**Kick-off: floor-mounted six-axis robot arm with double gripper**

Our dealers sell machine-tending cells to turning shops. They need an arm that reaches across two machines. They also need it complete with a gripper that takes out a finished part and loads a blank in one visit. We plan 1,000 a year at a middle price: sound drives matter, show doesn't.

**Duty**
- Payload is 90 kg at the tool flange, with its centre 200 mm beyond the flange. Reach is 2.7 m from the turning axis to the wrist centre.
- The base turns at least 300° in all. The three main axes reach at least 110°/s and the wrist axes 220°/s, over two shifts.
- The gripper supplied handles round blanks of 160 mm diameter, up to 8 kg each. Customers with heavier parts fit their own.

**Site**
- The arm bolts to the site's steel base plate, which has eight M24 threads on an 800 mm circle, at 37.5° and 52.5° in each quarter.
- The base stays within 1,150 x 800 mm, mating cable plugs apart. The arm with its gripper weighs at most 1,000 kg.
- Tool flange: ISO 9409-1-100-6-M8.
- Our existing cabinet supplies the motors at 400 V and gives 24 V. The shop gives air at 6 bar. Customer signals and air must reach the tool.
- Coolant and swarf are everywhere. Drives, gearing and electronics need IP67.

**Safety and service**
- The arm must hold its pose when power fails. With the drives dead, a fitter must be able to free a trapped person one axis at a time.
- Arms may stand in a dealer's store for a year and must still know their position.
- Dealers' fitters have hand tools and a hoist. On site they must be able to change the wrist or the cables separately, and set every axis to zero.

Processes and suppliers are open.

# The design

**What the load asks of each joint**

I start at the tool. 90 kg is 883 N. Its centre lies 200 mm beyond the flange, and I expect the flange 165 mm from the wrist centre, so the lever is 365 mm. That is 322 N m on axis 5, and on axis 4 when the wrist is bent. With the gripper's own weight on top, I rate axis 5 at 410 N m and axis 4 at 440.

For the reach I take 230 mm from the turning axis to the shoulder, a lower arm of 1,000, an elbow rise of 165 and 1,500 along the forearm. Stretched out, that is 230 + 1,000 + √(1,500² + 165²) = 2,739 mm. The payload alone then puts 883 x 2.87 = 2,530 N m on axis 2, and the arm's own weight more than doubles it. My mass estimate gives about 6,990 N m, so axis 2 gets a reducer rated at 7,000 and 17,500 peak. Axis 3 gets 3,150 and 7,900.

**Holding the arm up without a balancer**

A spring or gas balancer would relieve axis 2. It would also fill the space behind the shoulder and give dealers one more part to service. I leave it out and pay with a longer motor. The motor of axes 1 and 3 gives 24 N m. Through 221 : 1, with 0.78 passed on, that is 4,140 N m, which is too little. The same laminations in a stack of 204 mm instead of 119 give 41 N m, or 7,070 at the joint.

The lower arm is carried from one side, by the main bearings of reducer 2. A fork round both sides would need a second bearing at each joint and would block the motors. The arm steps 160 mm outward on its way up, which makes room for reducer 3 and keeps forearm and payload in the plane of the turning axis.

**Cables through the turning axis**

A loop of cable round the base would have to follow 340° of turn in coolant. Instead the harness rises through a tube of 80 mm bore inside a hollow reducer. The motor then has to stand aside. With its 22-tooth pinion directly on the 104-tooth centre gear, it would be 157.5 mm off centre. That leaves at most 157.5 − 90 − 45 = 22.5 mm beside the tube, too little for the harness to bend out. A 41-tooth idler moves the motor out to 260 mm. Gears and reducer together make 39 x 104 / 22 = 184 : 1.

**Where the wrist motors go**

Motors 5 and 6 could sit behind the elbow and drive through concentric shafts. Those would be over a metre long, would wind up under load and would take the cables' place. I put both motors in the wrist and accept the weight: each kilogram there costs up to 9.81 x 2.51 = 25 N m at axis 2. Motor 5 lies across the wrist housing, 208 mm behind the tilt axis, and three spur gears carry its drive forward to an 81 : 1 reducer. Motor 6 sits in the tilt housing, in line with its reducer.

Axis 4 turns on a hollow shaft with a 48 mm bore for the leads, between taper rollers 261 mm apart. A hollow cycloidal reducer would serve, but two spur stages of 80.5 : 1 do it at a middle price. Their play needs setting, so eccentric bushes move the layshaft. At 0.03 mm of play on a pitch radius of 116 mm, the payload's centre moves 0.03 x 365 / 116 = 0.09 mm; the motor's mesh adds about half as much.

**Torque against motor**

With 0.78 passed on by the gearing:

| Axis | Ratio | Rated / peak at joint, N m | Asked of motor | Motor gives |
|---|---|---|---|---|
| 1 | 184 | 2,550 / 6,370 | 17.7 / 44 | 24 / 72 |
| 2 | 221 | 7,000 / 17,500 | 40.6 / 101.5 | 41 / 102 |
| 3 | 181 | 3,150 / 7,900 | 22.3 / 56 | 24 / 72 |
| 4 | 80.5 | 440 / 1,300 | 7.0 / 20.7 | 7 / 21 |
| 5 | 97.2 | 410 / 1,030 | 5.4 / 13.6 | 5.5 / 17 |
| 6 | 81 | 245 / 610 | 3.9 / 9.7 | 3.9 / 12 |

Two motor sections, 180 and 96 mm square, cover all six axes in five lengths. Each motor has a spring brake. It must hold the load and yet stay under the reducer's peak when power fails at speed, because a reducer that breaks lets the arm fall. One strength for each section either holds barely or loads too much. Before gear losses, 34 and 6 N m would spare every reducer, but 34 x 221 = 7,510 on axis 2 and 6 x 80.5 = 483 on axis 4 are only 7 and 10% over the rated torque. 80 N m would put 80 x 221 = 17,700 on reducer 2 against its 17,500, and 14,500 on reducer 3 against 7,900; 12 N m would put 1,170 on reducer 5 against 1,030, and 970 on reducer 6 against 610. So the brakes come in four strengths. Axis 2 gets 60 N m, which makes 60 x 221 = 13,260 at the joint. Axes 1 and 3 get 30, or 5,520 and 5,430, axis 4 gets 12, or 966, and axes 5 and 6 get 6, or 583 and 486. All lie between the rated and the peak torque in the table. But gear losses add to them while the joint drives its motor: 5,520 / 0.78 = 7,080 on reducer 1 against 6,370, and 623 on reducer 6 against 610. Unless the rotors' inertia makes up for it, both brakes must be weaker.

**Iron, aluminium and bar**

The base, frame, lower arm, arm housing, wrist and tilt housings are sand-cast ductile iron. They are hollow, curved and full of seats, and 1,000 a year pays for patterns where weldments would need long fixturing. The lower arm's two joint faces and pilots are cut in one clamping, so that axes 2 and 3 stay parallel. The forearm is cast aluminium, because its weight hangs far out. At its narrow end, 116 mm outside and 94 inside, the payload gives 883 x 805 / 87,000 = 8 MPa.

Gears are 16MnCr5, hobbed, case hardened and ground. Motor housings are cut from extrusions, so one die serves all lengths of a section. The connector box, the board cover and the brackets are laser-cut sheet. The guard behind the hollow shaft is moulded. Reducers, laminations, brakes, resolvers, bearings, seals, connectors and grippers are bought.

**The tool**

Two three-jaw grippers stand back to back, and half a turn of axis 6 swaps them. The jaws give 1,400 N in all. At a friction of 0.15 that holds 210 N, against 78 N for an 8 kg blank. The finger tips close from 168 to 152 mm, so a 160 mm blank sits in mid-stroke.

**Stops, boards and a path for the harness**

A steel pin limits axis 1. Polyurethane rings on 40 mm pins limit axes 2 and 3. All stand just past the controller's range.

Two boards sit behind a gasketed cover on the frame. One counts the motors' turns and runs on a lithium cell when power is off. The other is wired to six guarded buttons on the cover, each feeding 24 V to one brake. That 24 V comes from the cabinet through the wrist's connector on the base, and is gone in a power cut. So each arm is delivered with a battery pack, two 12 V lead batteries of 7 Ah in series, whose plug fits the same connector. It goes on its charger beside the cell when the arm is set up. In a power cut the fitter locks the main switch off and changes the plugs, and the buttons work.

From the frame, two bundles run up inside the lower arm and over the elbow. The wrist's leads go on through the hollow shaft, and so do customer signals and air, after a connection box below the elbow. They end at motor 5 and at a panel in the wrist, both under the same cover. There a fitter unplugs the wrist from the harness, and the gear oil of axis 5 stays in. Either can then be changed alone, the harness once its clamps and the other covers are open.

**Order of building**

Reducer 1 goes into the frame and the base is bolted on from below. That unit is bolted down, then gets its connector box, reducer 2 and motors 1 and 2. The lower arm follows. The upper arm and the wrist are built on benches and bolted on, then the tool. The harness goes in last, before the covers over it close. Each axis has a pair of reamed 6 mm holes: at zero, gauge pins in both touch one straight edge.

**Check against the brief**

- 90 kg at 2.7 m: reach met at 2,739 mm. The static load isn't shown to be within the ratings: 6,990 of 7,000 N m on axis 2 is an estimate, and axis 3 lacks its sum. If weighed links exceed a rating, they must become lighter or the drive stronger. Axis 2 has almost no continuous reserve when stretched out, and only its peak torque accelerates the arm. Motors 2, 4, 5 and 6 give at most 2% more than the joint ratings ask, so endurance over two shifts is to be worked out and tested.
- Speed: the drives are set for 125°/s or more on the main axes and 250°/s or more on the wrist, with motors under 4,900 rpm. To be tested with full load.
- Base turn: met, 340° against 300°.
- Blanks of 160 mm and 8 kg: met at rest by the sum above; grip in a fast swing and on oily parts to be tested.
- Base plate: met, eight M24 bolts on 800 mm at 37.5° and 52.5°. Tool flange: met in threads, pilot, dowel and rim. The disc is turned to the standard's 125 mm; the adapter's 120 would be 5 short.
- Supply and customer lines: met but for the current. The motors take 400 V and the brakes 24 V; a fieldbus, 24 V and air at 6 bar reach the valve block on the tool. Whether the cabinet can give motor 2 its 30 A is still to be asked of the buyer.
- Footprint: met, 1,004 x 699 mm of 1,150 x 800.
- Mass: met, 844 kg specified with gripper. My estimates of the single links add up to about 900, still under the limit, so the first arm must be weighed.
- IP67: to be tested on motors, gear cases and board compartment. The connector box isn't sealed; its electrics are sheathed cables, potted inlets and earth screws, and it drains.
- Holding: met by the brakes, with at least 583 / 410 = 1.4 times the rated torque. Freeing: met by the buttons, in a power cut from the battery pack. The largest brake takes 1 A, so 7 Ah keep it open for up to 7 / 1 = 7 hours, and minutes are enough. With no balancer the arm can sink when a brake opens, so it must hang on the hoist first.
- A year in store: about 18 months estimated from the cell; to be tested.
- Separate wrist and harness, zero by hand: met; once the cover over the plugs is open, these, an air hose and eight screws free the wrist, and six pairs of holes set zero.
- Middle price: not costed; the three large reducers, made to order, need quotes first.

Some weak spots stay open. Motor 6 gives its 3.9 N m only intermittently; continuously I count on about 3.1. That is 196 N m of axis 6's 245, so it needs a longer stack unless the duty cycle asks less. If power fails at speed, brakes that spare the reducers stop the arm later. With the arm stretched out and sinking, axis 2 has 13,260 − 6,990 = 6,270 N m left to slow it, where a brake of 80 N m would leave about 10,700. That longer run has to be measured before release. When axis 3 folds far back, the bundles rub on the lower arm, so they run in replaceable sleeves. The elbow clamps must move, or axis 3 fold less, until they clear. The gripper's valve block would touch the wrist at one end of axis 5, and until the block is moved, the controller must prevent it. A crash into a stop costs a pin or a ring; whether these halt the loaded arm at full speed has to be worked out, and their size with it. The motor's rotor then runs on against the halted joint, so the reducer between them must be checked before the arm works again.

design.py (build123d, millimetres) builds the pieces and their assembly, and ends with product, the parts list, where each made piece names the folder of its shop programs. Part 1 of 6:

FILE: design.py
"""Six-axis industrial robot, 90 kg at 2.7 m, with a double three-jaw gripper."""

import math
from functools import cache
from types import SimpleNamespace as Sizes

from build123d import *


# ---------------------------------------------------------------- axes and pose
SHOULDER_X, SHOULDER_Z = 230, 650
LOWER_LENGTH, ELBOW_RISE, FORE_LENGTH = 1000, 165, 1500
PITCH, ROLL = 2, 11

WHITE, TAN, BLACK = "#dcdcd8 paint", "#b5a590 paint", "black paint"

# ---------------------------------------------------------------- standard sizes
THREAD_PITCH = {3: 0.5, 4: 0.7, 5: 0.8, 6: 1, 8: 1.25, 10: 1.5, 12: 1.75, 16: 2, 20: 2.5, 24: 3}
TAP_DRILL = {3: 2.5, 4: 3.3, 5: 4.2, 6: 5, 8: 6.8, 10: 8.5, 12: 10.2, 16: 14, 20: 17.5, 24: 21}
CLEARANCE = {3: 3.4, 4: 4.5, 5: 5.5, 6: 6.6, 8: 9, 10: 11, 12: 13.5, 16: 17.5, 24: 30}
HEX_KEY = {3: 2.5, 4: 3, 5: 4, 6: 5, 8: 6, 10: 8, 12: 10, 16: 14}
HEAD = {3: 5.5, 4: 7, 5: 8.5, 6: 10, 8: 13, 10: 16, 12: 18, 16: 24}
COUNTERBORE = {4: 8, 5: 10, 6: 11, 8: 15, 10: 18, 12: 20}
PLAY = 0.06  # comes off every pilot
TIGHT = 0.04  # goes on every shrink fit that has no figure of its own
LEAD = 1  # lead-in of seats in castings
STOCK = 4  # on cast faces that are machined
DRAFT = 1.2  # upright faces of castings lean so far from their parting
SLOPE = math.tan(math.radians(DRAFT))
SLIP = 0.03  # the play of a keyed hub, a bonded seat or a bearing that floats
FIRM = 0.012  # goes on a shaft under a bearing, and comes off the bore round it
BACKLASH, GEAR_GRADE = 0.1, 5  # all teeth are ground after hardening, to this grade of ISO 1328: they run out by 0.02 at most
SHEET, THICK_SHEET, DRESS_SHEET, BRACKET_SHEET = 2, 3, 4, 6  # the inside radius of a bend is one thickness
GASKET, GASKET_GAP = 1, 0.8  # as cut, and as squeezed
BONDED_SEALS = {6: (6.7, 10, 1), 10: (10.7, 16, 1.5)}  # under the heads of screws that pass out of an oil bath
PLUG, PLUG_PITCH, PLUG_LENGTH = 12, 1.5, 12  # oil plugs to DIN 908
BULKHEAD, SMALL_BULKHEAD = 20, 12  # M20 x 1.5 and M12 x 1
CLINCH = (8.7, 11, 4)  # shank, body and height of the M6 clinch nut
KEY_DEPTHS = {5: (3, 2.3), 6: (3.5, 2.8), 8: (4, 3.3)}  # in shaft and hub, to DIN 6885
SPRING_PIN_WALL = {5: 1, 6: 1.2, 8: 1.5, 10: 2}  # to ISO 8752
NIP = 0.3  # a seat ends so far short, and the screws clamp what stands on it
PAD_MARK = (36, 2)  # foot and height of the low round pads on the castings
ZERO_HOLE = (6, 8)  # reamed on both sides of each axis: at its zero, gauge pins in the two touch one straight edge


def polar(radius, angle, centre=(0, 0)):
    return centre[0] + radius * math.cos(math.radians(angle)), centre[1] + radius * math.sin(math.radians(angle))


def ring(circle, count, phase=0.5):
    """Evenly spaced spots on a circle of that diameter; phase in pitches."""
    return [polar(circle / 2, 360 * (k + phase) / count) for k in range(count)]


def corners(u, v, centre=(0, 0)):
    return [(centre[0] + a * u, centre[1] + b * v) for a, b in ((1, 1), (-1, 1), (-1, -1), (1, -1))]


def face(way, x=0, y=0, z=0):
    """A face through a point; way points out of the metal."""
    sign, axis = int(way[0] + "1"), "XYZ".index(way[1])
    return Plane((x, y, z), x_dir=(0, 1, 0) if axis == 0 else (1, 0, 0), z_dir=[sign * (k == axis) for k in range(3)])


def on(plane, spots=((0, 0),), lift=0):
    return [Location(plane) * Pos(u, v, lift) for u, v in spots]


def lengthened(m, name, extra, **rated):
    """A motor of the same laminations in a longer stack; all that lies behind them moves back."""
    moved = {"length": m.length + extra, "core": (m.core[0], m.core[1] + extra), "shield": tuple(z + extra for z in m.shield),
             "resolver_z": m.resolver_z + extra, "outlet_at": (m.outlet_at[0], m.outlet_at[1] + extra)}
    return Sizes(**vars(m) | moved | rated | {"name": name, "extra": extra})


# ---------------------------------------------------------------- servo motors
LARGE = Sizes(
    name="Large", large=True, extra=0, grams=(10600, 4500),
    side=180, length=272, flange=20, spigot=5, lid=10, pilot=(110, 4), cord=3, mount=ring(200, 4), mount_hole=CLEARANCE[12],
    ties=[polar(90, 28 + 90 * k) for k in range(4)], tie=6, tie_depth=15, bore=144, neck=146, stator=150, core=(43, 162), coil=140, winding=14, rotor=90,
    front=(35, 72, 17), circlip=(2.5, 6.4), groove=(75, 2.65), boss=(86, 7),
    rear=(30, 62, 16), seal=(35, 52, 7), collar=46, hub=40, shield=(181, 204), brake=(28, 120, 40), brake_screws=ring(106, 3),
    resolver=(20, 52, 16), resolver_z=238, end=(28, 49), key=(8, 7, 32), end_screw=(10, 27), socket=(48, 96, 32), plugs=((40, 13), (17, -23)),
    lead=(66, 12), outlet=18, outlet_at=(87, 232), dowel=(6, 20), hub_fit=TIGHT, shrink=0.2, brake_pilot=80, torque=(24, 72), amps=18, holds=60)
SMALL = Sizes(
    name="Small", large=False, extra=0, grams=(1300, 580),
    side=96, length=150, flange=12, spigot=3, lid=6, pilot=(64, 3), cord=2, mount=ring(92, 4), mount_hole=6,
    ties=ring(110, 4), tie=4, tie_depth=11, bore=80, neck=82, stator=84, core=(25, 74), coil=77, winding=8, rotor=50,
    front=(20, 42, 12), circlip=(1.75, 4.1), groove=(44.5, 1.85), boss=(50, 6),
    rear=(17, 35, 10), seal=(20, 30, 5), collar=26, hub=22, shield=(85, 102), brake=(15, 68, 26), brake_screws=ring(58, 3),
    resolver=(12, 37, 15), resolver_z=124, end=(16, 35), key=(5, 5, 20), end_screw=(5, 13), socket=(22, 58, 22), plugs=((17, 17), (12, -19)),
    lead=(37, 6), outlet=14, outlet_at=(48, 132), dowel=(4, 10), hub_fit=0.025, shrink=0.12, brake_pilot=42, torque=(3.9, 12), amps=4, holds=12)
SHOULDER_MOTOR = lengthened(LARGE, "Shoulder motor", 85, torque=(41, 102), amps=30, grams=(17400, 7700))  # holds the whole arm with no balancer, and stands further out on the far side
ROLL_MOTOR = lengthened(SMALL, "Roll motor", 63, torque=(7, 21), amps=6, grams=(2750, 1330))
BEND_MOTOR = lengthened(SMALL, "Bend motor", 38, torque=(5.5, 17), amps=6, grams=(2170, 1030))
ROLL_FLANGE = Sizes(**vars(SMALL) | {"side": 114, "mount": ring(137, 4), "mount_hole": CLEARANCE[6]})  # motor 4's flange is wider, and is screwed on from outside
LIGHT_BRAKE, WRIST_BRAKE = 30, 6  # for axes 1 and 3, and for axes 5 and 6: each brake holds the load, and stays under its reducer's peak
BRAKE_SPIGOT = 2  # centres the brake, and with it the resolver, in the shield
LARGE_NOTCH, SMALL_CORNER, LID_SPIGOT, BARREL = 56, 62, 2, 8
PLUG_AMPS = {40: 75, 17: 20, 12: 2}
SPIGOT_PLAY, SPRING_ROOM = 2 * PLAY, 1.5  # of flange and lid in the housing; behind the rear bearing
SHOULDER_GAP = 4  # a shaft's shoulder stands this far out of the flange
RIB_PITCH, RIB_WIDTH, RIB_DEPTH, RIB_COUNT = 12, 6, 3, 7

# ---------------------------------------------------------------- cycloidal reducers, the three large ones made to order; z runs from the output face to the input
TURN = Sizes(flange=396, body=330, carrier=290, length=118, band=(82, 106), case=ring(366, 16, 0.62), case_size=12, cord=3,
             out=ring(230, 12), out_size=16, spigot=(150, 8), hole=(132, 20), ratio=39, torque=(2550, 6370), kg=(26, 32, 4),
             case_dowels=(10, [(183, 0)]), out_dowels=(10, [(115, 0)]))
SHOULDER = Sizes(flange=350, body=300, carrier=262, length=148, band=(22, 50), case=ring(326, 24), case_size=12, cord=3,
                 out=ring(208, 18), out_size=16, spigot=(160, 8), hole=(47, 80), ratio=221, torque=(7000, 17500), kg=(25, 50, 1),
                 case_dowels=(10, [(163, 0)]), out_dowels=(10, [(104, 0)]))
ELBOW = Sizes(flange=280, body=232, carrier=212, length=110, band=(20, 45), case=ring(256, 20), case_size=10, cord=3,
              out=ring(186, 20), out_size=12, spigot=(150, 8), hole=(47, 60), ratio=181, torque=(3150, 7900), kg=(9, 21, 1.8),
              case_dowels=(8, [(-128, 0)]), out_dowels=(8, [(93, 0)]))
BEND = Sizes(flange=159, body=130, carrier=110, length=65, band=(24, 40), case=ring(145, 12), case_size=6, cord=1.5,
             out=ring(80, 6, 0), out_size=10, spigot=(50, 4), hole=(26, 30), ratio=81, torque=(410, 1030), kg=(2.4, 3.7, 0.2),
             case_dowels=(6, [(72.5, 0)]), out_dowels=(6, [(0, 33), (0, -33)]))
TWIST = Sizes(flange=133, body=110, carrier=92, length=62, band=(12, 25), case=ring(122, 12), case_size=5, cord=1.5,
              out=ring(46, 8), out_size=8, spigot=(30, 4), hole=(27, 24), ratio=81, torque=(245, 610), kg=(1.4, 2.3, 0.1),
              case_dowels=(5, [(61.5, 0)]), out_dowels=(10, [(37, 0), (-37, 0)]))
CASE_LIP, GAP = 6, 0.1  # a case ends short of its output face; the running gap inside bought units

# ---------------------------------------------------------------- base
FOOT_Z, FOOT_TOP, FOOT_X, FOOT_Y, FOOT_IN = 16, 50, 378, 344, 168
FLOOR_BOLTS = [polar(400, 90 * k + a) for k in range(4) for a in (37.5, 52.5)]
GUIDE_HOLES, GUIDE_D = [polar(395, -45), polar(395, 135)], 32
JACK_HOLES, JACK_SIZE = corners(305, 317) + corners(350, 317), 16
PAD_D, PAD_BORE, PAD_BUSH = 64, 26, (36, 15)  # the pad's bush stands up into the foot
FLOOR_BOLT, FLOOR_WASHER = 100, 4  # through foot and pad, into the M24 threads of the site's steel base plate
SITE_PLATE = FLOOR_BOLT - FLOOR_WASHER - FOOT_TOP  # that plate is anchored on the floor and is no piece of the robot; all heights count from its top
BASE_PARTING, SKIRT_R, SKIRT_TOP, NECK_R, NECK_TOP, BASE_WALL = 21, 320, 122, 200, 212, 14
WELL_D, PLATE_Z, TURN_Z = 344, 125, 150  # the well and seat of reducer 1
WELL_DRAINS, WELL_DRAIN_D = ring(316, 2), 10  # water that runs into the well leaves through its floor, under the reducer's seal
RIB_STEP, RIB_OUT, RIB_TOP, RIB_BLEND, GUSSET_BLEND = 15, 296, 168, 4, 5
PORCH_X, PORCH_Y, PORCH_TOP, TUNNEL_Y, TUNNEL_TOP = -380, 186, 194, 110, 112
LUG_TOP, SKIRT_DENTS = 232, (-105, -75, 75, 105)
PIN_WELL, PIN_WELL_FLOOR = (56, 246), 106  # width and start of a well on the far side: turned over it, a bent stop pin is unscrewed, drops 96 and comes out sideways
BUMPER, BUMPER_AT = (30, 24, 8), (*polar(230, -RIB_STEP / 2), 176)  # diameter, height and stud of the rubber bumper on a front rib
DRAIN, DRAIN_D, DRAIN_RING = polar(95, 210), 8, (15, 2)  # the oil of axis 1 leaves through carrier and seat

# ---------------------------------------------------------------- connector box
BOX_REAR, BOX_KNEE, BOX_Y, BOX_Z, BOX_LIP = -594, -438, 248, 20, 32
LID_REAR, LID_FRONT, LID_Y, LID_DROP = -614, -330, 256, 16
BOX_MIDDLE, BOX_SCREW_Z = (BOX_Z + PORCH_TOP) / 2, 60
PORCH_SCREW_Y, LIP_SCREW_Y, LID_SCREWS = 168, 229, [(-346, 160), (-577, 180)]
INLET, INLET_BACK, INLET_CUT, INLET_SCREWS = (43, 117, 28), 24, (35, 86), corners(16, 51.5)  # bulkhead housing of size 16 B
MOTOR_INLETS_Y, WRIST_INLET_Y, CUSTOMER_INLET_Y = (125, 180, 25), -30, -160
SERIAL_INLET, AIR_INLET, DRAIN_OUTLET = (75, 24), (-80, -20), (-104, -62)
BOX_FLOOR, BOX_CLAMP_X, BOX_CLAMP_Y = BOX_Z - SHEET, -420, (72, 6, -60)  # the harness's strain relief
EARTH, PLATE_EARTH = (132, -45), (-500, 205)  # earth screws in the base and in the box's floor, on bare spots

# ---------------------------------------------------------------- frame
FRAME_Z, DECK_R, DECK_TOP = TURN_Z + TURN.band[1], 215, 339
WALL_Y, BOSS_Y, WALL_BACK, SEAT_Y, RING_R, WALL_TAPER = SHOULDER.band[1], 12, 181, 185, 184, 7
CHAMBER_R, CHAMBER_Z, CHAMBER_TOP = 195, 285, 320
MOTOR_1_ANGLE, MOTOR_1_Z = 160, 346
TURN_MODULE, TURN_TEETH, TURN_GEAR_Z, TURN_GEAR_WIDTH = 2.5, (22, 41, 104), 290, 24  # pinion, idler, centre gear
IDLER_1 = polar(TURN_MODULE * (TURN_TEETH[1] + TURN_TEETH[2]) / 2, MOTOR_1_ANGLE)
MOTOR_1 = polar(TURN_MODULE * (TURN_TEETH[0] + 2 * TURN_TEETH[1] + TURN_TEETH[2]) / 2, MOTOR_1_ANGLE)
IDLER_1_BEARING, IDLER_1_PIN, IDLER_1_HEAD, IDLER_1_SEAT, IDLER_1_FOOT = (25, 52, 20.6), 22, 32, TURN_GEAR_Z, 264
IDLER_1_RECESS, IDLER_1_NEST = IDLER_1_HEAD - 0.5, CHAMBER_Z - STOCK  # diameter and floor of a recess, sunk in line with the pin, for the spacer under the bearing; the gear stays 5 from cast faces
TUBE_D, TUBE_BORE, TUBE_TOP, TUBE_FLANGE, TUBE_SCREWS, TUBE_SEAL = 90, 80, 372, (128, 8), ring(112, 4), (90, 110, 12)
SLEEVE_TOP, SLEEVE_BORE, SLEEVE_SCREWS = TURN_GEAR_Z + 3, 94, ring(114, 6)
FORK_PAD_X, FORK_PAD_Z, FORK_PAD, FORK_PAD_THICK = 152, 310, 60, 8
STOP_PIN, STOP_PIN_Z, STOP_PIN_D, STOP_BOSS, STOP_BOSS_TOP = (270, WALL_Y), 322, 40, 74, 430
# A stop pin stands at its full diameter in a bored socket, which takes the blow; the stud at its end only keeps it there.
STOP = Sizes(length=120, shank=70, thread=16, neck=(13, 5), stud=18)
BUFFER = Sizes(length=52, shank=60, thread=16, neck=(13, 5), stud=18, ring=60, clear=4)  # the steel pin in each buffer ring of axis 2
SHOULDER_BUFFERS = [(162, 432), (50, 512)]
BUFFER_BOSS, BUFFER_BOSS_Y = 82, 108
DOME_NOTCH, FILLER = [(-64, -190), (-8, -172), (-64, -84)], (-44, -162, 333)  # the notch in the dome, and the oil filler of axis 1 in it
WALL_CLAMP = (-81, 487)  # holds the cables of motors 1 and 2 above their twisting length
HATCH, HATCH_SIZE, HATCH_OPENING = (128, 417), (268, 136), (232, 100)  # on the far side
HATCH_SCREWS = corners(125, 59) + corners(42, 59)
TOOLING_HOLES, TOOLING_D = [(-228, -52), (-284, -22), (-110, 193), (-62, 198)], 9  # hold the casting while it is milled
FRAME_PORT, FRAME_PORT_D, FRAME_PORT_WAYS = (-62, 420), 56, ring(32, 8, 0)  # the boards' cables leave here
BRACKET_SEAT, BRACKET_SCREWS = (-FORK_PAD_X, -165, 341), [(-8, -22), (-8, 22)]
CLAMP, CLAMP_BORE, CLAMP_SCREWS = (30, 62, 40), 34, [(0, -24), (0, 24)]
FRAME_CLAMP, BRACKET_LEG_X = (-102, -215, 434), -134
BOARD, BOARD_LIFT, BOARD_HOLE = 1.6, 9, 3.2
CELL_AT, CELL_PEGS = (24, -27), 16.95  # the holder of a 2/3 A cell
MEASURING = Sizes(size=(120, 80), at=(-52, 0), pegs=ring(CELL_PEGS, 2, 0))
RELEASING = Sizes(size=(50, 80), at=(39, 0), pegs=[])
RESOLVER_SOCKETS, SERIAL_SOCKET = [(17 * k - 42.5, 32) for k in range(6)], (-34, -31)
BUTTON_SOCKETS, BRAKE_SOCKET = [(17, 25 - 10 * k) for k in range(6)], (-18, 0)
WAKE_SOCKETS = (52, -10), (-14, -26)  # on the measurement board and on the brake release board
BUTTONS, BUTTON_D = [(u, v) for u in (78, 103) for v in (-28, 0, 28)], 12.4
BUTTON_GUARD, BUTTON_GUARD_AT, BUTTON_WELL = (64, 104, 12), (90.5, 0), 18  # each button lies 7 deep in a well for one finger
BUTTON_GUARD_SCREWS = [(BUTTON_GUARD_AT[0], v) for v in (-43, 43)]

# ---------------------------------------------------------------- lower arm; z runs from axis 2 to axis 3
ARM_FOOT_R, ARM_HEAD_R, ARM_FLAT, ARM_WALL, ARM_FLANGE = 152, 131, 0.63, 11, 25  # the flat is that share of the width
ARM_HEAD_Y = -160
ARM_FOOT_MOUTH, ARM_HEAD_MOUTH = 250, 226
ARM_ROWS = [  # z, half width, outer face, inner face, fall of the outer and of the inner shoulders
    (-152, 152, -72, 6, 6, 2), (-120, 152, -98, 6, 14, 2), (0, 152, -170, 6, 30, 2), (150, 147, -216, 5, 34, 8), (250, 143, -236, -6, 38, 30),
    (450, 137, -274, -52, 42, 42), (630, 132, -308, -116, 48, 40), (760, 129, -325, -158, 52, 24), (830, 129, -324, -157, 52, 8),
    (885, 130, -312, -154, 48, 2), (1000, 131, -268, -154, 34, 2), (1105, 131, -218, -154, 10, 2), (1131, 131, -206, -154, 5, 2)]
ARM_POCKETS = [(232, -222), (808, -316)]  # z and floor of the paired fixing pockets
ARM_POCKET_X, ARM_POCKET = 45, (30, 62)  # milled with upright walls
ARM_PADS = [(447, -286), (768, -336)]  # z and face of the raised pads
ARM_NICKS, ARM_NICK_X = [[(-296, 826), (-262, 838), (-266, 890)], [(-186, 190), (-160, 128), (-152, 180)]], (104, 130)  # y and z of the nicks in the flanks; x of their floors
ARM_BOSS = (36, 600, -312)
ARM_PANEL, ARM_PANEL_Z, ARM_FLANK_PADS = (128, 22, 3.5), 358, [(-101, 220), (-121, 490)]  # a low panel on the outer face; y and z of the round pads on the front flank
ARM_DIMPLES = [(0, 282, -236), (22, 836, -316)]
TWIN_CLAMP, TWIN_PITCH, ARM_CLAMP_PAD = (106, 30, 54), 56, 36  # the harness's clamps inside the arm, each on a screw in a dimple
ARM_EARTH = (89, 0)
ELBOW_BUFFER_R, ELBOW_BUFFER_ANGLES, ELBOW_PIN_BOSS = 195, (-82, -113), 68  # the pins' sockets lie in a boss inside the arm
LOW_BUFFER = Sizes(length=20, shank=40, thread=16, neck=(13, 5), stud=18, ring=100, clear=2)  # low and wide, as the gear case of axis 4 swings over them
ARM_FOOT_FACE, ARM_HEAD_FACE = 420, 2 * ELBOW_BUFFER_R + LOW_BUFFER.ring + 6  # how far across the joint faces are milled

# ---------------------------------------------------------------- arm housing; x runs along axis 4, axis 3 lies at z = -ELBOW_RISE
HOUSING_R, HOUSING_FRONT, HOUSING_REAR = 102, 195, -125
ELBOW_SEAT_Y, MOTOR_3_Y = ARM_HEAD_Y + ELBOW.band[1], 82
FRONT_BEARING, REAR_BEARING, FRONT_SEAL, REAR_SEAL = (100, 150, 32), (90, 140, 32), (160, 185, 10), (100, 120, 10)
FRONT_BEARING_X = 136
ELBOW_LUG, ELBOW_LUG_HEIGHT = [(130, -1), (215, 4.5), (215, 49.5), (130, 55), (130, 27)], 157  # radius and angle of the stop lug's corners
HOUSING_BOSS, HOUSING_BOSS_X = (34, 7), -62  # diameter and height of the boss on the tube's side
CLAMP_SEAT, CLAMP_SEAT_SCREWS = (140, -96, 72), [(-26, -10), (26, -10), (0, 12)]
ELBOW_CLAMPS, ELBOW_SHELF = [(108, -55), (172, -55)], 172
DRESS_SEAT, DRESS_SEAT_SCREWS = (64, -20, -321), [(-14, 0), (14, 0)]
DRESS_X, DRESS_Y, DRESS_Z = (27, 101), 62, (-430, -308)
DRESS_FITTINGS, DRESS_OUTLET = [(41, -327), (20, -362), (20, -405)], (22, -368, 44)
PLATE_SCREWS, PLATE_THICK, COVER_DEPTH, COVER_ROOM = ring(174, 8), 18, 70, 63
ROLL_MODULES, ROLL_TEETH, ROLL_SHIFTS = (1.25, 2.5), (13, 135, 12, 93), (0.4, 0.5)  # motor pinion, lay wheel, lay pinion, roll wheel
LAY_ANGLE, MOTOR_4_R = -10, 190
TAKE_UP = (0.16, 0.23)  # two eccentric bushes set the layshaft so far into the meshes: 0.03 of play at the roll wheel, and 0.08 at the motor, which never binds first
LAY_R, LAY_SPAN = ROLL_MODULES[1] * sum(ROLL_TEETH[2:]) / 2 - TAKE_UP[1], ROLL_MODULES[0] * sum(ROLL_TEETH[:2]) / 2 - TAKE_UP[0]
MOTOR_4_ANGLE = LAY_ANGLE + math.degrees(math.acos((MOTOR_4_R**2 + LAY_R**2 - LAY_SPAN**2) / (2 * MOTOR_4_R * LAY_R)))
LAY, MOTOR_4 = polar(LAY_R, LAY_ANGLE), polar(MOTOR_4_R, MOTOR_4_ANGLE)
SPAN_ANGLE = math.degrees(math.atan2(MOTOR_4[1] - LAY[1], MOTOR_4[0] - LAY[0]))
BUSH_D, BUSH_FLANGE, BUSH_HEAD, BUSH_THROW = 54, (78, 3), (28, 8, 24), 0.8  # the head's diameter, height and flats
BUSH_ANGLE = (LAY_ANGLE + SPAN_ANGLE) / 2
BUSH = polar(BUSH_THROW, BUSH_ANGLE, LAY)
BUSH_SCREW_R, BUSH_SCREW_ANGLE, BUSH_SWING = 33, BUSH_ANGLE + 90, 60  # two arched slots in the flange
BUSH_SCREWS = [polar(side * BUSH_SCREW_R, BUSH_SCREW_ANGLE, BUSH) for side in (1, -1)]
CASE_CIRCLES, CASE_CLEAR = [((0, 0), 138), (LAY, 106), (MOTOR_4, 80)], 310
FIRST_STAGE, SECOND_STAGE = (-35, -21), (-78, -38)  # from the arm housing's rear face
LAY_BEARING, LAY_RELIEF, LAY_RIB = (20, 47, 14), 39, 2.5  # the rib of each inner ring faces the gears
LAY_SHIM, LAY_FLOAT, LAY_HUB = (28, 1), 0.4, 34  # a shim ring backs each inner ring, and the layshaft floats so far between the two ribs
GUARD_R, GUARD_DEPTH, GUARD_WALL, GUARD_SCREWS = 108, 72, 3.5, ring(176, 3, 0.375)
GUARD_POST, GUARD_BOSS = 10, 11  # its posts start so far in, on bosses of the gear cover
GUARD_SLEEVE, SLEEVE_FLANGE = (6.4, 10, 4), (12.5, 1)  # bore, diameter and length of the steel sleeves under its screws
GUARD_GATE, GUARD_SLOT, GUARD_HOLE = (0, 92, 60), (210, 10, 50), (-34, 40, 40)  # angle, width and height of gate and slot; place and size of the hole

# ---------------------------------------------------------------- forearm
FORE_ROOT, FORE_TIP, FORE_WALL = 200, 1085, 11
FORE_ROWS = [(240, 91), (400, 89), (600, 80), (800, 67), (950, 60), (1060, 58)]  # x, radius
ROOT_R, TIP_R, TIP_FLANGE, FORE_PILOT = 92, 78, 13, 100
ROOT_SCREWS, TIP_SCREWS, ROOT_DOWEL, TIP_DOWEL = ring(134, 12), ring(138, 8), (67, 0), (69, 0)
FORE_PAD_X, FORE_PAD_Y, FORE_MARKS_X = 556, -77, (350, 670, 975)
ROOT_KEEL, ROOT_KEEL_X, ROOT_KEEL_R, ROOT_LUG = (54, 26), 238, 112, (233, -60, 76)  # the lug under the root, and the top of the small one on it
SHAFT_END, SHAFT_BORE, SHAFT_PILOT, SHAFT_SCREWS, SHIM = -75, 48, 56, ring(70, 10), 1
SHAFT_DOWELS = (8, ring(70, 5, 0))  # carry the torque from wheel to tail, and from tail to shaft
LINER_BORE, TIP_BORE = 44, 84
MOTOR_BUNDLE, TOOL_BUNDLE = (7, 5), (-11, -9.5)  # where the leads run through axis 4
MOTOR_LEADS, TOOL_LEADS = [(11, (6, 0)), (9, (-5, 0)), (7, (0, 9)), (7, (0, -9))], [(6, spot) for spot in ring(8, 3, 0)]  # diameter and place in the bundle

# ---------------------------------------------------------------- wrist; the origin is the wrist centre
CHEEK_R, CHEEK_TAIL_X, CHEEK_TAIL_R, CHEEK_FLANK_R = 107, -244, 68, 700
CHEEK_Y, GEAR_CHEEK_Y, CABLE_CHEEK_Y, CHEEK_RIM = 140, -71, 90, 19
WRIST_ROOT, THROAT_X = FORE_TIP - FORE_LENGTH, -143
WRIST_WALL, POCKET_FLOOR, THROAT_WALL, THROAT_SWELL, THROAT_FALL = 8, 10, 10, 3, 40
WRIST_ROWS = [  # x, half width, half height, fullness
    (-425, 78, 78, 2), (-395, 80, 79, 2), (-360, 92, 83, 2.3), (-320, 112, 88, 2.6), (-280, 123, 92, 2.9), (-230, 126, 94, 3), (-185, 126, 88, 3),
    (-160, 126, 77, 3), (-148, 126, 64, 3), (-139, 126, 44, 3)]
COVER_RIM, COVER_HEIGHT, COVER_HOLLOW, COVER_SEAT = 9, 26, 18, 6
BEND_Y, BEND_GEAR_Y, BEND_GEAR_WIDTH = -66, -139, 14
BEND_MODULE, BEND_TEETH = 2, (40, 60, 48)  # pinion, idler, wheel
IDLER_5_X = -BEND_MODULE * (BEND_TEETH[1] + BEND_TEETH[2]) / 2
MOTOR_5_X, MOTOR_5_Y = IDLER_5_X - BEND_MODULE * (BEND_TEETH[0] + BEND_TEETH[1]) / 2, -96
POCKET_Y, IDLER_5_BOSS, IDLER_5_PIN, IDLER_5_PILOT, IDLER_5_BEARING = -118, 33, 17, 9, (20, 42, 12)
BAY_Y, BAY_WALL = -84, 10  # two cored bays in the gear cheek, on both sides of the idler's boss
COVER_PLUGS = [(-178, 50), (34, -56)]
NECK_PAD, NECK_PAD_AT, NECK_PAD_ANGLE = (50, 44), (-366, -92.5), 248  # the raised pad on the neck
NECK_BLEND, NECK_BLEND_Z = [(-350, 60), (-285, 60), (-285, 132), (-350, 80)], 54  # the wedge from the neck to the tail of each cheek
CHEEK_BOSS, CHEEK_LUG = (28, (-82, 112, -116)), (16, (-10, -126, 115))  # diameter and top of the boss under the cable cheek, and of the lug on the gear cheek
NECK_HOLE, NECK_HOLE_X, NECK_HOLE_ANGLES = (6, 6), -399, (135, 225)
TRUNNION_BEARING, TRUNNION_Y, TRUNNION_BORE, TRUNNION_PILOT, TRUNNION_SCREWS = (70, 110, 20), 86, 34, 42, ring(54, 4)
TRUNNION_SEAT, TRUNNION_FLOAT = 96, 1  # reducer 5 alone locates the axis, and this bearing's outer ring floats
TRUNNION_LEADS = [(9, (-8.5, 0)), (7, (8, 0)), (6, (0, 8)), (6, (0, -8)), (6, (0, 0))]
WRIST_PANEL_X, WRIST_PANEL_Y, WRIST_PANEL_SIZE = -124, 108, (144, 36, 26)  # under the cable side's cover, the harness plugs into this panel; its width, height and foot
WRIST_PANEL_SCREWS, WRIST_PANEL_BOSS = [(-141, -45), (-141, 45)], 20
WRIST_PORT_Y, WRIST_PORTS_Z = 128, (0, -32, -59, 59, 32)  # motor 6, resolver 6, and the tool's fieldbus, 24 V and air
SOCKET_FLANGE, SOCKET_STUD, UNION_LENGTH = 3, 15, 16
CLIP_AT, CLIP_EYE, CLIP_BORE, CLIP_WIDTH = (-60, 50, -15), (16, 9.5), 14, 15  # the clip that holds the tool's leads on the tilt housing
MOTOR_6_Z, TWIST_Z, TILT_TOP, TILT_POT_R, TILT_FLOOR = -40, -120, 42, 68, 10  # behind the cheek
TILT_DRAIN_AT, TILT_DRAIN = (-60, 55, MOTOR_6_Z + 6), (8, 24)  # with the tool down, water leaves the well of motor 6 here, inside the fork

# ---------------------------------------------------------------- tool; z runs from the output face of reducer 6
DISC_D, DISC_LENGTH = 125, 45
TOOL_SCREWS, TOOL_PILOT, TOOL_DOWEL = ring(100, 6), 63, (-50, 0)  # ISO 9409-1-100-6-M8
ADAPTER_D, ADAPTER_LENGTH, ADAPTER_BORE, STEM_SCREWS = 120, 120, 50, ring(100, 6, 0)
PORT_ANGLE, PORT_FLAT, PORT_Z, PORT_PAD, PORT = -60, 54, -48, 72, (60, 36)
VALVE, VALVE_SCREWS = (88, 58, 36), [(-24, 0), (24, 0)]
ADAPTER_NOTCH = (-120, 56, 16)  # angle, distance from the axis and height of the notch at the gripper's end
COIL, COIL_R, COIL_PITCH, COIL_TURNS = (15, 108, -20), 30, 15, 4  # the tool's leads are coiled, and stretch to 1100 as axis 6 winds them up
STEM_FLANGE, STEM_HUB, STEM_NECK, STEM_LENGTH = 27, (72, 16), 36, 97
TENON, TENON_DEPTH = 22, 14  # the stem ends in a tenon, which an M16 draws to the floor of a slot in the plate
GRIP_PLATE_D, GRIP_PLATE, GRIP_FLAT, GRIP_PILOT, GRIP_SCREWS = 124, 36, 58, 40, ring(96, 3)  # between the two grippers
GRIPPER_D, GRIPPER_HEIGHT, JAW_STROKE = 116, 46, 8
JAW_SPAN, JAW_SCREWS, JAW_TOP = (20, 54), [(29, 0), (45, 0)], 48
FINGER_SPAN, FINGER_WIDTH, FINGER_THICK, FINGER_TIP, FINGER_SLOT = (20, 98), 18, 12, (14, 34), (56, 80, 9)


# ================================================================ ways of shaping
def broken(profile, edge=0.5):
    """A turned profile (r, z) with its square outside corners chamfered."""
    area = sum(a[0] * b[1] - b[0] * a[1] for a, b in zip(profile, profile[1:] + profile[:1]))
    out = []
    for a, b, c in zip(profile[-1:] + profile[:-1], profile, profile[1:] + profile[:1]):
        u, v = Vector(*b) - Vector(*a), Vector(*c) - Vector(*b)
        if b[0] > 0 and u.cross(v).Z * area > 0 and abs(u.dot(v)) < 1e-6 and min(u.length, v.length) > 2 * edge:
            out += [tuple(Vector(*b) - u.normalized() * edge)[:2], tuple(Vector(*b) + v.normalized() * edge)[:2]]
        else:
            out.append(b)
    return out


def stepped(*steps):
    """One side of a turned profile from (diameter, from z, to z)."""
    return [(d / 2, z) for d, *ends in steps for z in ends]


def turned(profile, rounds=()):
    """A profile (r, z) revolved about z; rounds: (corner, radius)."""
    with BuildPart() as part:
        with BuildSketch(Plane.XZ) as section:
            with BuildLine():
                Polyline(*profile, close=True)
            make_face()
            for corner, radius in rounds:
                fillet(section.vertices().sort_by_distance((*profile[corner], 0))[0], radius)
        revolve(axis=Axis.Z)
    return part.part


def shaft(*steps, edge=0.5):
    """The section of a solid turned piece."""
    side = stepped(*steps)
    return broken([(0, side[0][1]), *side, (0, side[-1][1])], edge)


def sleeve(*steps, edge=0.5):
    """The section of a hollow turned piece: up the outside, and back down the bore."""
    return broken(stepped(*steps), edge)


@cache
def seat(d, depth, lead=0, clear=0):
    """What a round cut takes out: depth below its face, with a lead-in, and clear above it."""
    mouth = [(d / 2 + lead, clear), (d / 2 + lead, 0), (d / 2, -lead)][not clear:] if lead else [(d / 2, clear)]
    return turned([(0, clear), *mouth, (d / 2, -depth), (0, -depth)])


def housed(bearing):
    """The bore that grips a bearing's outer ring."""
    return bearing[1] - FIRM


def eased(bearing):
    """The bore for an outer ring that floats, or is bonded."""
    return bearing[1] + SLIP


def drilled_depth(size, depth):
    return depth + 3 * THREAD_PITCH[size]


@cache
def tapped(size, depth):
    """A blind tapped hole with the tap drill's run-on."""
    return turned([(0, 0), *stepped((size, 0, -depth), (TAP_DRILL[size], -depth, -drilled_depth(size, depth))), (0, -drilled_depth(size, depth))])


@cache
def pointed(d, depth, clear=0):
    """A blind hole that ends in the drill's point."""
    return turned([(0, clear), *stepped((d, clear, -depth)), (0, -depth - 0.3 * d)])


@cache
def counterbored(size, sunk, depth, clear=0):
    return turned([(0, clear), *stepped((COUNTERBORE[size], clear, -sunk), (CLEARANCE[size], -sunk, -depth)), (0, -depth)])


def sink(tool, plane, spots=((0, 0),)):
    """Takes a cut out of the piece in hand, at each spot of a face."""
    with Locations(*on(plane, spots)):
        add(tool, mode=Mode.SUBTRACT)


def sink_all(*cuts):
    """Several such cuts in one pass, each as (tool, face) or (tool, face, spots)."""
    add([place * tool for tool, *where in cuts for place in on(*where)], mode=Mode.SUBTRACT)


def dowel_holes(dowels, plane, spare=1):
    """A dowel reaches one diameter into each of its two pieces."""
    d, spots = dowels
    sink(pointed(d, d + spare), plane, spots)


def zero_holes(planes):
    sink_all(*((pointed(*ZERO_HOLE, 2), plane) for plane in planes))


def stand(shape, plane, spots=((0, 0),)):
    with Locations(*on(plane, spots)):
        add(shape)


def outline(points, radius=0):
    with BuildSketch() as sketch:
        with BuildLine():
            Polyline(*points, close=True)
        make_face()
        if radius:
            fillet(sketch.vertices(), radius)
    return sketch.sketch


def oblong(width, height, radius, centre=(0, 0)):
    return outline(corners(width / 2, height / 2, centre), radius)


def slot(length, width, angle=0):
    with BuildSketch() as sketch:
        SlotOverall(length, width, rotation=angle)
    return sketch.sketch


def disc(d):
    with BuildSketch() as sketch:
        Circle(d / 2)
    return sketch.sketch


def belt(circles, inset=0):
    """The outline of a belt round circles (centre, radius) that are listed anticlockwise."""
    pairs = list(zip(circles, circles[1:] + circles[:1]))
    leave = [math.degrees(math.atan2(b[1] - a[1], b[0] - a[0]) - math.acos((r - s) / math.dist(a, b))) for (a, r), (b, s) in pairs]
    with BuildSketch() as sketch:
        with BuildLine():
            for k, ((a, r), (b, s)) in enumerate(pairs):
                turn = (leave[k] - leave[k - 1]) % 360
                ThreePointArc(*[polar(r - inset, leave[k - 1] + turn * t, a) for t in (0, 0.5, 1)])
                Line(polar(r - inset, leave[k], a), polar(s - inset, leave[k], b))
        make_face()
    return sketch.sketch


def prism(sketch, plane, low, high, taper=0):
    """A sketch raised from low to high over a face; with taper it narrows on the way."""
    with BuildPart() as part:
        extrude(plane.offset(low) * sketch.face(), high - low, dir=plane.z_dir, taper=taper)
    return part.part


def low_pad():
    """A round pad that stands a little proud of a cast face."""
    return prism(disc(PAD_MARK[0]), Plane.XY, -5, PAD_MARK[1], 35)


def roofed(axis, low, high, pull, parting=0, reach=600):
    """A slab from low to high along an axis, whose faces fall away from the parting by the draft."""
    way, draw = (Vector([k == "XYZ".index(name) for k in range(3)]) for name in (axis, pull))
    fall = min(reach * SLOPE, (high - low) / 2 - 1)
    run = fall / SLOPE
    points = [(low, parting), (low + fall, parting - run), (high - fall, parting - run), (high, parting), (high - fall, parting + run), (low + fall, parting + run)]
    return prism(outline(points), Plane((0, 0, 0), x_dir=way, z_dir=way.cross(draw)), -1500, 1500)


def between(rows, x):
    """The row at x, on curves that pass through the given rows and never overshoot them."""
    rates = [[(v - u) / (b[0] - a[0]) for u, v in zip(a, b)] for a, b in zip(rows, rows[1:])]
    slopes = [rates[0], *([2 * p * q / (p + q) if p * q > 0 else 0 for p, q in zip(a, b)] for a, b in zip(rates, rates[1:])), rates[-1]]
    k = max(0, min(sum(row[0] <= x for row in rows) - 1, len(rows) - 2))
    h = rows[k + 1][0] - rows[k][0]
    t = (x - rows[k][0]) / h
    return [(1 + 2 * t) * (1 - t) ** 2 * a + t * (1 - t) ** 2 * h * p + t * t * (3 - 2 * t) * b + t * t * (t - 1) * h * q
            for a, b, p, q in zip(rows[k], rows[k + 1], slopes[k], slopes[k + 1])]


def evenly(rows, first, last, count):
    return [between(rows, first + (last - first) * k / (count - 1)) for k in range(count)]


# ================================================================ base
BASE_UNDER, BASE_SEAT, PLATE_UNDER = face("-Z", z=FOOT_Z), face("+Z", z=TURN_Z), face("-Z", z=PLATE_Z)
PORCH_FACE, PORCH_ROOF = face("-X", x=PORCH_X, z=BOX_MIDDLE), face("+Z", z=PORCH_TOP)
PORCH_SCREWS, PORCH_CAST = corners(PORCH_SCREW_Y, BOX_SCREW_Z), PORCH_X - STOCK - 1
ROOF_SCREWS, RIM_NUTS = ([(x, y), (x, -y)] for x, y in LID_SCREWS)
BASE_ZEROS, BUMPER_SEAT = [face("+Y", y=NECK_R + 1, z=NECK_TOP - 7)], face("+Z", *BUMPER_AT)


def fin(start, end, width, low, high_start, high_end, lean, radius):
    """A drafted rib along x with a sloping, rounded crest; its outer end leans in."""
    fall = [(high - low) * 2 * SLOPE for high in (high_start, high_end)]
    tip = end - lean - fall[1], high_end
    with BuildSketch() as side:
        add(outline([(start, low), (end, low), tip, (start + fall[0], high_start)]))
        fillet(side.vertices().sort_by_distance((*tip, 0))[0], 2 * radius)
    section = outline([(-width / 2, low), (width / 2, low), (width / 2 - 2 * fall[0], 2 * high_start - low), (2 * fall[0] - width / 2, 2 * high_start - low)])
    rib = (prism(side.sketch, Plane.XZ, -width, width) & prism(section, Plane.YZ, start - 1, end + 1)).solid()
    return rib.fillet(radius, [edge for edge in rib.edges() if edge.center().Z > low + 1 and edge.center().X > start + 8 and abs(edge.center().Y) > 1])


def pin_well(wall=0):
    width, start = PIN_WELL
    return oblong(width + 2 * wall, 2 * (SKIRT_R - start + wall), 20 + wall, (0, SKIRT_R))


@cache
def base_outer():
    lug = math.degrees(math.atan2(STOP_PIN[1], STOP_PIN[0])) + 180
    shell = [(0, BASE_PARTING), (SKIRT_R, BASE_PARTING), (SKIRT_R - 4, SKIRT_TOP), (SKIRT_R - 24, SKIRT_TOP + 4), (NECK_R + 3, NECK_TOP - 16), (NECK_R, NECK_TOP),
             (WELL_D / 2 + 3, NECK_TOP), (WELL_D / 2, TURN_Z + STOCK), (0, TURN_Z + STOCK)]
    foot = outline([(FOOT_IN, FOOT_IN), (FOOT_X, FOOT_IN), (FOOT_X, FOOT_Y), (FOOT_IN, FOOT_Y)], 26)
    with BuildPart() as quarter:
        add(prism(foot, Plane.XY, BASE_PARTING, FOOT_TOP, 3))
        fillet(quarter.edges().group_by(Axis.Z)[-1], RIB_BLEND)
        add(prism(foot, face("-Z", y=FOOT_IN + FOOT_Y), -BASE_PARTING, STOCK - FOOT_Z, 3))
        with Locations((0, FOOT_IN + 11, 0)):
            add(fin(225, FOOT_X - 6, 28, BASE_PARTING, SKIRT_TOP - 1, SKIRT_TOP - 1, 88, GUSSET_BLEND))
        with Locations(Location((FOOT_IN + 11, 0, 0), (0, 0, 90))):
            add(fin(225, FOOT_Y - 6, 28, BASE_PARTING, SKIRT_TOP - 1, SKIRT_TOP - 1, 58, GUSSET_BLEND))
        mirror(about=Plane.YZ)
        mirror(about=Plane.XZ)
    with BuildPart() as body:
        add(turned(shell, [(2, 10), (3, 20), (4, 14)]))
        add(quarter.part)
        fillet(body.edges(Select.NEW).filter_by(lambda edge: edge.center().Z > BASE_PARTING + 0.5), GUSSET_BLEND)
        with Locations(*[Rot(0, 0, RIB_STEP * (k + 0.5)) for k in range(-9, 9)]):
            add(fin(212, RIB_OUT, 32, SKIRT_TOP - 8, RIB_TOP + 12, RIB_TOP - 2, 4, RIB_BLEND))
        fillet(body.edges(Select.NEW), RIB_BLEND)
        add(prism(outline([(PORCH_CAST, -PORCH_Y - 4), (-190, -PORCH_Y - 4), (-190, PORCH_Y + 4), (PORCH_CAST, PORCH_Y + 4)], 10), Plane.XY, BASE_PARTING, PORCH_TOP, 1))
        with Locations(*[Rot(0, 0, angle) for angle in SKIRT_DENTS]):
            add(prism(oblong(16, 38, 3, (SKIRT_R - 2, 0)), face("-Z", z=SKIRT_TOP + 8), 0, 22, 3), mode=Mode.SUBTRACT)
        add(prism(pin_well(), Plane.XY, PIN_WELL_FLOOR, NECK_TOP, -2), mode=Mode.SUBTRACT)
        with Locations(Rot(0, 0, lug)):
            add(prism(oblong(56, 42, 6, (math.hypot(*STOP_PIN), 0)), Plane.XY, PORCH_TOP - 10, LUG_TOP, 3))
    return body.part

@cache
def base_room():
    # under the cone, under the seat plate, and the tunnel for the harness
    inner, under = SKIRT_R - BASE_WALL, PLATE_Z - STOCK
    room = [(0, -20), (inner, -20), (inner - 4, SKIRT_TOP - 16), (NECK_R + 2, NECK_TOP - 36), (WELL_D / 2 + 18, NECK_TOP - 36), (WELL_D / 2 + 16, under),
            (TURN.spigot[0] / 2 - STOCK, under), (TURN.spigot[0] / 2 - STOCK, TURN_Z + 40), (0, TURN_Z + 40)]
    with BuildPart() as core:
        add(turned(room, [(2, 10), (3, 6), (4, 5), (5, 8)]))
        add(prism(oblong(2 * TUNNEL_Y, 2 * (TUNNEL_TOP + 20), 24, (0, -20)), face("+X"), PORCH_X - 40, -250) & prism(oblong(900, 900, 0), Plane.XY, -20, 300))
        with Locations((-331, 0, 0)):
            add(prism(oblong(44, 2 * PORCH_Y - 84, 12), Plane.XY, -20, PORCH_TOP - 16))
        with Locations((-282, 0, 0)):
            add(prism(oblong(110, 2 * PORCH_Y - 36, 12), Plane.XY, 80, PORCH_TOP - 16))
        add(prism(pin_well(BASE_WALL), Plane.XY, PIN_WELL_FLOOR - BASE_WALL, NECK_TOP), mode=Mode.SUBTRACT)
    return core.part


def make_base():
    with BuildPart() as base:
        add(base_outer())
        add(base_room(), mode=Mode.SUBTRACT)
        sink_all(
            (prism(oblong(900, 900, 0), Plane.XY, 0, 10), BASE_UNDER),
            (prism(oblong(2 * PORCH_Y + 12, 200, 0), Plane.XY, 0, STOCK + 2), PORCH_FACE),
            (seat(WELL_D - 4, 0, 0, STOCK + 1), BASE_SEAT),
            (seat(TURN.spigot[0], 40, LEAD), BASE_SEAT),
            (seat(270, 0, 0, STOCK + 1), PLATE_UNDER),
            (seat(CLEARANCE[TURN.out_size], 30), PLATE_UNDER, TURN.out),
            (seat(CLEARANCE[24], FOOT_TOP - FOOT_Z), BASE_UNDER, FLOOR_BOLTS),
            (seat(*PAD_BUSH), BASE_UNDER, FLOOR_BOLTS),
            (seat(GUIDE_D, FOOT_TOP - FOOT_Z), BASE_UNDER, [(x, -y) for x, y in GUIDE_HOLES]),
            (seat(JACK_SIZE, FOOT_TOP - FOOT_Z), BASE_UNDER, JACK_HOLES),
            (tapped(6, 12), PORCH_FACE, [*PORCH_SCREWS, EARTH]),
            (tapped(6, 12), PORCH_ROOF, ROOF_SCREWS),
            (seat(PLUG, 30), BASE_SEAT, [DRAIN]),
            (seat(WELL_DRAIN_D, 30), BASE_SEAT, WELL_DRAINS),
            (seat(BUMPER[0] + 2, 0, 0, 20), BUMPER_SEAT),
            (tapped(8, BUMPER[2] + 2), BUMPER_SEAT))
        dowel_holes(TURN.out_dowels, BASE_SEAT)
        zero_holes(BASE_ZEROS)
    return base.part


# ================================================================ frame
FRAME_UNDER, MOTOR_1_SEAT, PIN_SEAT = face("-Z", z=FRAME_Z), face("+Z", *MOTOR_1, MOTOR_1_Z), face("-Z", *STOP_PIN, STOP_PIN_Z)
SHOULDER_SEAT, MOTOR_2_SEAT = face("-Y", SHOULDER_X, WALL_Y, SHOULDER_Z), face("+Y", SHOULDER_X, SEAT_Y, SHOULDER_Z)
HATCH_SEAT, BOSS_FACE, FORK_FACE = face("+Y", HATCH[0], SEAT_Y, HATCH[1]), face("-Y", y=BOSS_Y), face("-Y", y=-DECK_R, z=FORK_PAD_Z)
FORK_SPOTS, BLIND_PLUG, SPARE_HOLE = [(-FORK_PAD_X, 0), (FORK_PAD_X, 0)], (236, 404), (104, 384)
FILLER_SEAT, WALL_CLAMP_SEAT = face("+Z", *FILLER), face("-Y", WALL_CLAMP[0], WALL_Y, WALL_CLAMP[1])
FRAME_ZEROS = [face("+Y", y=DECK_R, z=FRAME_Z + 16), face("+X", SHOULDER_X + RING_R - 1.5, WALL_Y + 12, SHOULDER_Z)]
TURN_DEPTH, SHOULDER_DEPTH, MOTOR_1_CAST = TURN.length - TURN.band[1] + 4, SHOULDER.length - WALL_Y + 1, MOTOR_1_Z + 5
TURN_OIL, SHOULDER_OIL = face("+Y", -20, 208, 302), [(0, -106), (0, 106)]
NEAR, FAR = face("-Y", y=WALL_Y), Plane((0, WALL_Y, 0), x_dir=(-1, 0, 0), z_dir=(0, 1, 0))  # the two sides of the parting


def mirrored(points):
    return [(-u, v) for u, v in points]


@cache
def frame_outer():
    centre = (-SHOULDER_X, SHOULDER_Z)
    with BuildSketch() as deck:
        with BuildLine():
            ThreePointArc(polar(DECK_R, 208), (0, -DECK_R), polar(DECK_R, -1.5))
            Line(polar(DECK_R, -1.5), (DECK_R + 2, WALL_Y))
            ThreePointArc((DECK_R + 2, WALL_Y), polar(DECK_R + 2, 55), (0, DECK_R))
            Polyline((0, DECK_R), (-338, 186), (-342, WALL_Y), (-340, -10), polar(DECK_R, 208))
        make_face()
        fillet(deck.vertices().filter_by(lambda v: v.X < -300 and abs(v.Y - WALL_Y) > 1), 22)
    with BuildSketch() as wall:
        with BuildLine():
            ThreePointArc(polar(RING_R, 220, centre), polar(RING_R, 130, centre), polar(RING_R, 35, centre))
            Polyline(polar(RING_R, 35, centre), (148, 440), (148, 315), (-225, 315), (-303, 375), (-303, 445), polar(RING_R, 220, centre))
        make_face()
    with BuildPart() as dome:
        with BuildSketch(Plane.XZ):
            with BuildLine():
                ThreePointArc((0, 36), (90, 27), (178, 0))
                Polyline((178, 0), (0, 0), (0, 36))
            make_face()
        revolve(axis=Axis.Z)
        scale(by=(1, 1.42, 1), about=(0, 0, 0))
        split(bisect_by=Plane.XZ.offset(-20), keep=Keep.TOP)
    with BuildPart() as body:
        add(prism(deck.sketch, Plane.XY, 200, 400) & roofed("Z", FRAME_Z - 6, DECK_TOP, "Y", WALL_Y, 300))
        with Locations((24, WALL_Y, DECK_TOP - 8)):
            add(dome.part)
        add(prism(wall.sketch, FAR, 0, WALL_BACK - WALL_Y, WALL_TAPER))
        with Locations(Location(FAR) * Pos(*centre) * Rot(0, 0, 140)):
            add(prism(oblong(70, 76, 8, (RING_R - 24, 0)), Plane.XY, 0, 84, 3))
        stand(prism(disc(246), Plane.XY, -10, STOCK - 1, 8), MOTOR_2_SEAT)
        stand(prism(oblong(HATCH_SIZE[0] + 12, HATCH_SIZE[1] + 12, 16), Plane.XY, WALL_Y - SEAT_Y, STOCK - 1, DRAFT), HATCH_SEAT)
        stand(prism(disc(2 * RING_R - 16), Plane.XY, 0, STOCK - 1, 20), SHOULDER_SEAT)
        add(prism(outline([(56, 316), (226, 316), (294, 372), (292, 466), (56, 466)], 30), NEAR, 0, WALL_Y - BOSS_Y, 6))
        stand(prism(disc(BUFFER_BOSS), Plane.XY, 0, WALL_Y - BOSS_Y, 6), NEAR, SHOULDER_BUFFERS[1:])
        stand(prism(oblong(FORK_PAD + 16, FORK_PAD + 16, 12), Plane.XY, 0, WALL_Y + DECK_R, DRAFT), NEAR, [(x, FORK_PAD_Z) for x, _ in FORK_SPOTS])
        add(prism(oblong(190, 176, 16, (MOTOR_1[0] + 7, MOTOR_1[1])), Plane.XY, DECK_TOP - 20, 400) & roofed("Z", 200, MOTOR_1_CAST, "Y", WALL_Y) & roofed("X", MOTOR_1[0] - 87, -140, "Y", WALL_Y))
        add(prism(disc(STOP_BOSS), face("+Z", *STOP_PIN), STOP_PIN_Z - 10, 500) & roofed("Z", STOP_PIN_Z - 3, STOP_BOSS_TOP, "Y", WALL_Y))
    return body.part


@cache
def frame_rooms():
    # the gear chamber of axis 1, the bore of reducer 2, and the compartment for the boards
    with BuildPart() as chamber:
        add(prism(belt([((0, 0), CHAMBER_R), (MOTOR_1, 50)]), Plane.XY, CHAMBER_Z, CHAMBER_TOP))
        add(prism(disc(TURN.body - 2 * STOCK), Plane.XY, FRAME_Z - 50, CHAMBER_Z + 1))
        add(prism(disc(TUBE_D - 6), Plane.XY, CHAMBER_Z, 420))
        add(prism(disc(60), face("+Z", *MOTOR_1), CHAMBER_Z - 12, CHAMBER_TOP))
        add(prism(disc(LARGE.pilot[0] - 2 * STOCK), face("+Z", *MOTOR_1), CHAMBER_TOP - 8, MOTOR_1_Z + 40))
    with BuildPart() as bore:
        stand(turned([(0, 40), *stepped((SHOULDER.body - 2 * STOCK, 40, -112), (LARGE.pilot[0] - 2 * STOCK, -112, -180)), (0, -180)], [(2, 14)]), SHOULDER_SEAT)
        sink(prism(disc(30), Plane.XY, -33, -20), MOTOR_2_SEAT, LARGE.mount)
    with BuildPart() as compartment:
        add(prism(outline(mirrored([(-118, 351), (226, 351), (274, 392), (274, 520), (100, 660), (24, 636), (-118, 432)]), 10), FAR, 16, WALL_BACK - WALL_Y - 13))
        add(prism(disc(SHOULDER.body + 50), SHOULDER_SEAT, -140, 0), mode=Mode.SUBTRACT)
        add(prism(outline([(84, 362), (212, 362), (212, 400), (84, 400)], 14), NEAR, -20, 16))
        stand(prism(oblong(*HATCH_OPENING, 14), Plane.XY, -30, 45), HATCH_SEAT)
        stand(prism(disc(FRAME_PORT_D), Plane.XY, -20, 40), NEAR, [FRAME_PORT])
        sink(prism(disc(STOP_BOSS - 4), Plane.XY, BOSS_Y - BUFFER_BOSS_Y, 0), BOSS_FACE, SHOULDER_BUFFERS)
        sink(prism(disc(STOP_BOSS), Plane.XY, STOP_PIN_Z, STOP_BOSS_TOP), Plane.XY, [STOP_PIN])
        sink(prism(slot(72, 22, 90), Plane.XY, -24, 0), NEAR, [WALL_CLAMP])
    return chamber.part, bore.part, compartment.part


def pin_sockets(pin, plane, spots=((0, 0),)):
    sink(seat(STOP_PIN_D, pin.shank, LEAD), plane, spots)
    sink(tapped(pin.thread, pin.stud + 3), plane.offset(-pin.shank), spots)


def make_frame():
    with BuildPart() as frame:
        add(frame_outer())
        add(frame_rooms(), mode=Mode.SUBTRACT)
        sink_all(
            (prism(oblong(900, 900, 0), Plane.XY, 0, 10), FRAME_UNDER),
            (seat(TURN.body, TURN_DEPTH, LEAD), FRAME_UNDER),
            (seat(TUBE_SEAL[1], TUBE_SEAL[2], LEAD), face("-Z", z=CHAMBER_TOP)),
            (seat(TUBE_D + 2, 70), face("-Z", z=CHAMBER_TOP)),
            (tapped(TURN.case_size, 19), FRAME_UNDER, [(x, -y) for x, y in TURN.case]),
            (seat(TOOLING_D, MOTOR_1_Z - FRAME_Z), face("+Z", z=MOTOR_1_Z), TOOLING_HOLES),
            (seat(STOP_BOSS + 4, 0, 0, STOCK), PIN_SEAT))
        pin_sockets(STOP, PIN_SEAT)
        sink_all(
            (prism(oblong(LARGE.side + 4, 300, 0), Plane.XY, 0, 12), MOTOR_1_SEAT),
            (seat(LARGE.pilot[0], 33, LEAD), MOTOR_1_SEAT),
            (tapped(12, 18), MOTOR_1_SEAT, LARGE.mount),
            (seat(IDLER_1_HEAD, MOTOR_1_CAST - CHAMBER_TOP, LEAD + MOTOR_1_CAST - MOTOR_1_Z), face("+Z", *IDLER_1, MOTOR_1_CAST)),
            (seat(IDLER_1_RECESS, 0, 0, STOCK), face("+Z", *IDLER_1, IDLER_1_NEST)),
            (seat(IDLER_1_PIN, IDLER_1_NEST - IDLER_1_FOOT), face("+Z", *IDLER_1, IDLER_1_NEST)),
            (prism(oblong(90, 84, 0), Plane.XY, 0, 12), face("+Z", *BRACKET_SEAT)),
            (tapped(8, 14), face("+Z", *BRACKET_SEAT), BRACKET_SCREWS),
            (seat(2 * RING_R, 0, 0, STOCK), SHOULDER_SEAT),
            (seat(SHOULDER.body, SHOULDER_DEPTH, LEAD), SHOULDER_SEAT),
            (tapped(SHOULDER.case_size, 25), SHOULDER_SEAT, SHOULDER.case))
        pin_sockets(BUFFER, BOSS_FACE, SHOULDER_BUFFERS)
        sink_all(
            (tapped(6, 10), BOSS_FACE, [SPARE_HOLE]),
            (tapped(6, 12), WALL_CLAMP_SEAT, CLAMP_SCREWS),
            (tapped(10, 19), BOSS_FACE, [BLIND_PLUG]),
            (tapped(10, 15), FORK_FACE, FORK_SPOTS),
            (prism(oblong(900, 900, 0), Plane.XY, 0, STOCK), MOTOR_2_SEAT, [(0, -450 + SHOULDER_Z - 342)]),
            (seat(LARGE.pilot[0], 30, LEAD), MOTOR_2_SEAT),
            (tapped(12, 18), MOTOR_2_SEAT, LARGE.mount),
            (seat(PLUG, 24), MOTOR_2_SEAT, SHOULDER_OIL),
            (seat(22, 0, 0, 10), TURN_OIL),
            (seat(PLUG, 18), TURN_OIL),
            (tapped(6, 10), HATCH_SEAT, HATCH_SCREWS))
        add(prism(outline(DOME_NOTCH, 10), Plane.XY, FILLER[2], FILLER[2] + 20), mode=Mode.SUBTRACT)
        sink(seat(PLUG, 16), FILLER_SEAT)
        dowel_holes(TURN.case_dowels, FRAME_UNDER)
        dowel_holes(SHOULDER.case_dowels, SHOULDER_SEAT)
        zero_holes(FRAME_ZEROS)
    return frame.part


# ================================================================ lower arm
ARM_FOOT, ARM_HEAD = face("+Y"), face("+Y", y=ARM_HEAD_Y, z=LOWER_LENGTH)
ELBOW_BUFFERS, ELBOW_PIN_DEPTH = [polar(ELBOW_BUFFER_R, -angle) for angle in ELBOW_BUFFER_ANGLES], LOW_BUFFER.shank + LOW_BUFFER.stud + 2
ARM_CLAMP_SEATS, ARM_EARTH_SEAT = [face("+Y", x, y + ARM_CLAMP_PAD, z) for x, z, y in ARM_DIMPLES], face("-Y", ARM_EARTH[0], -ARM_FLANGE, ARM_EARTH[1])
ARM_DIMPLE_FLOORS = [face("-Y", x, y - 3, z) for x, z, y in ARM_DIMPLES]
ARM_ZEROS = [face("+X", ARM_FOOT_R, -18), face("-X", -ARM_HEAD_R, ARM_HEAD_Y - 18, LOWER_LENGTH)]
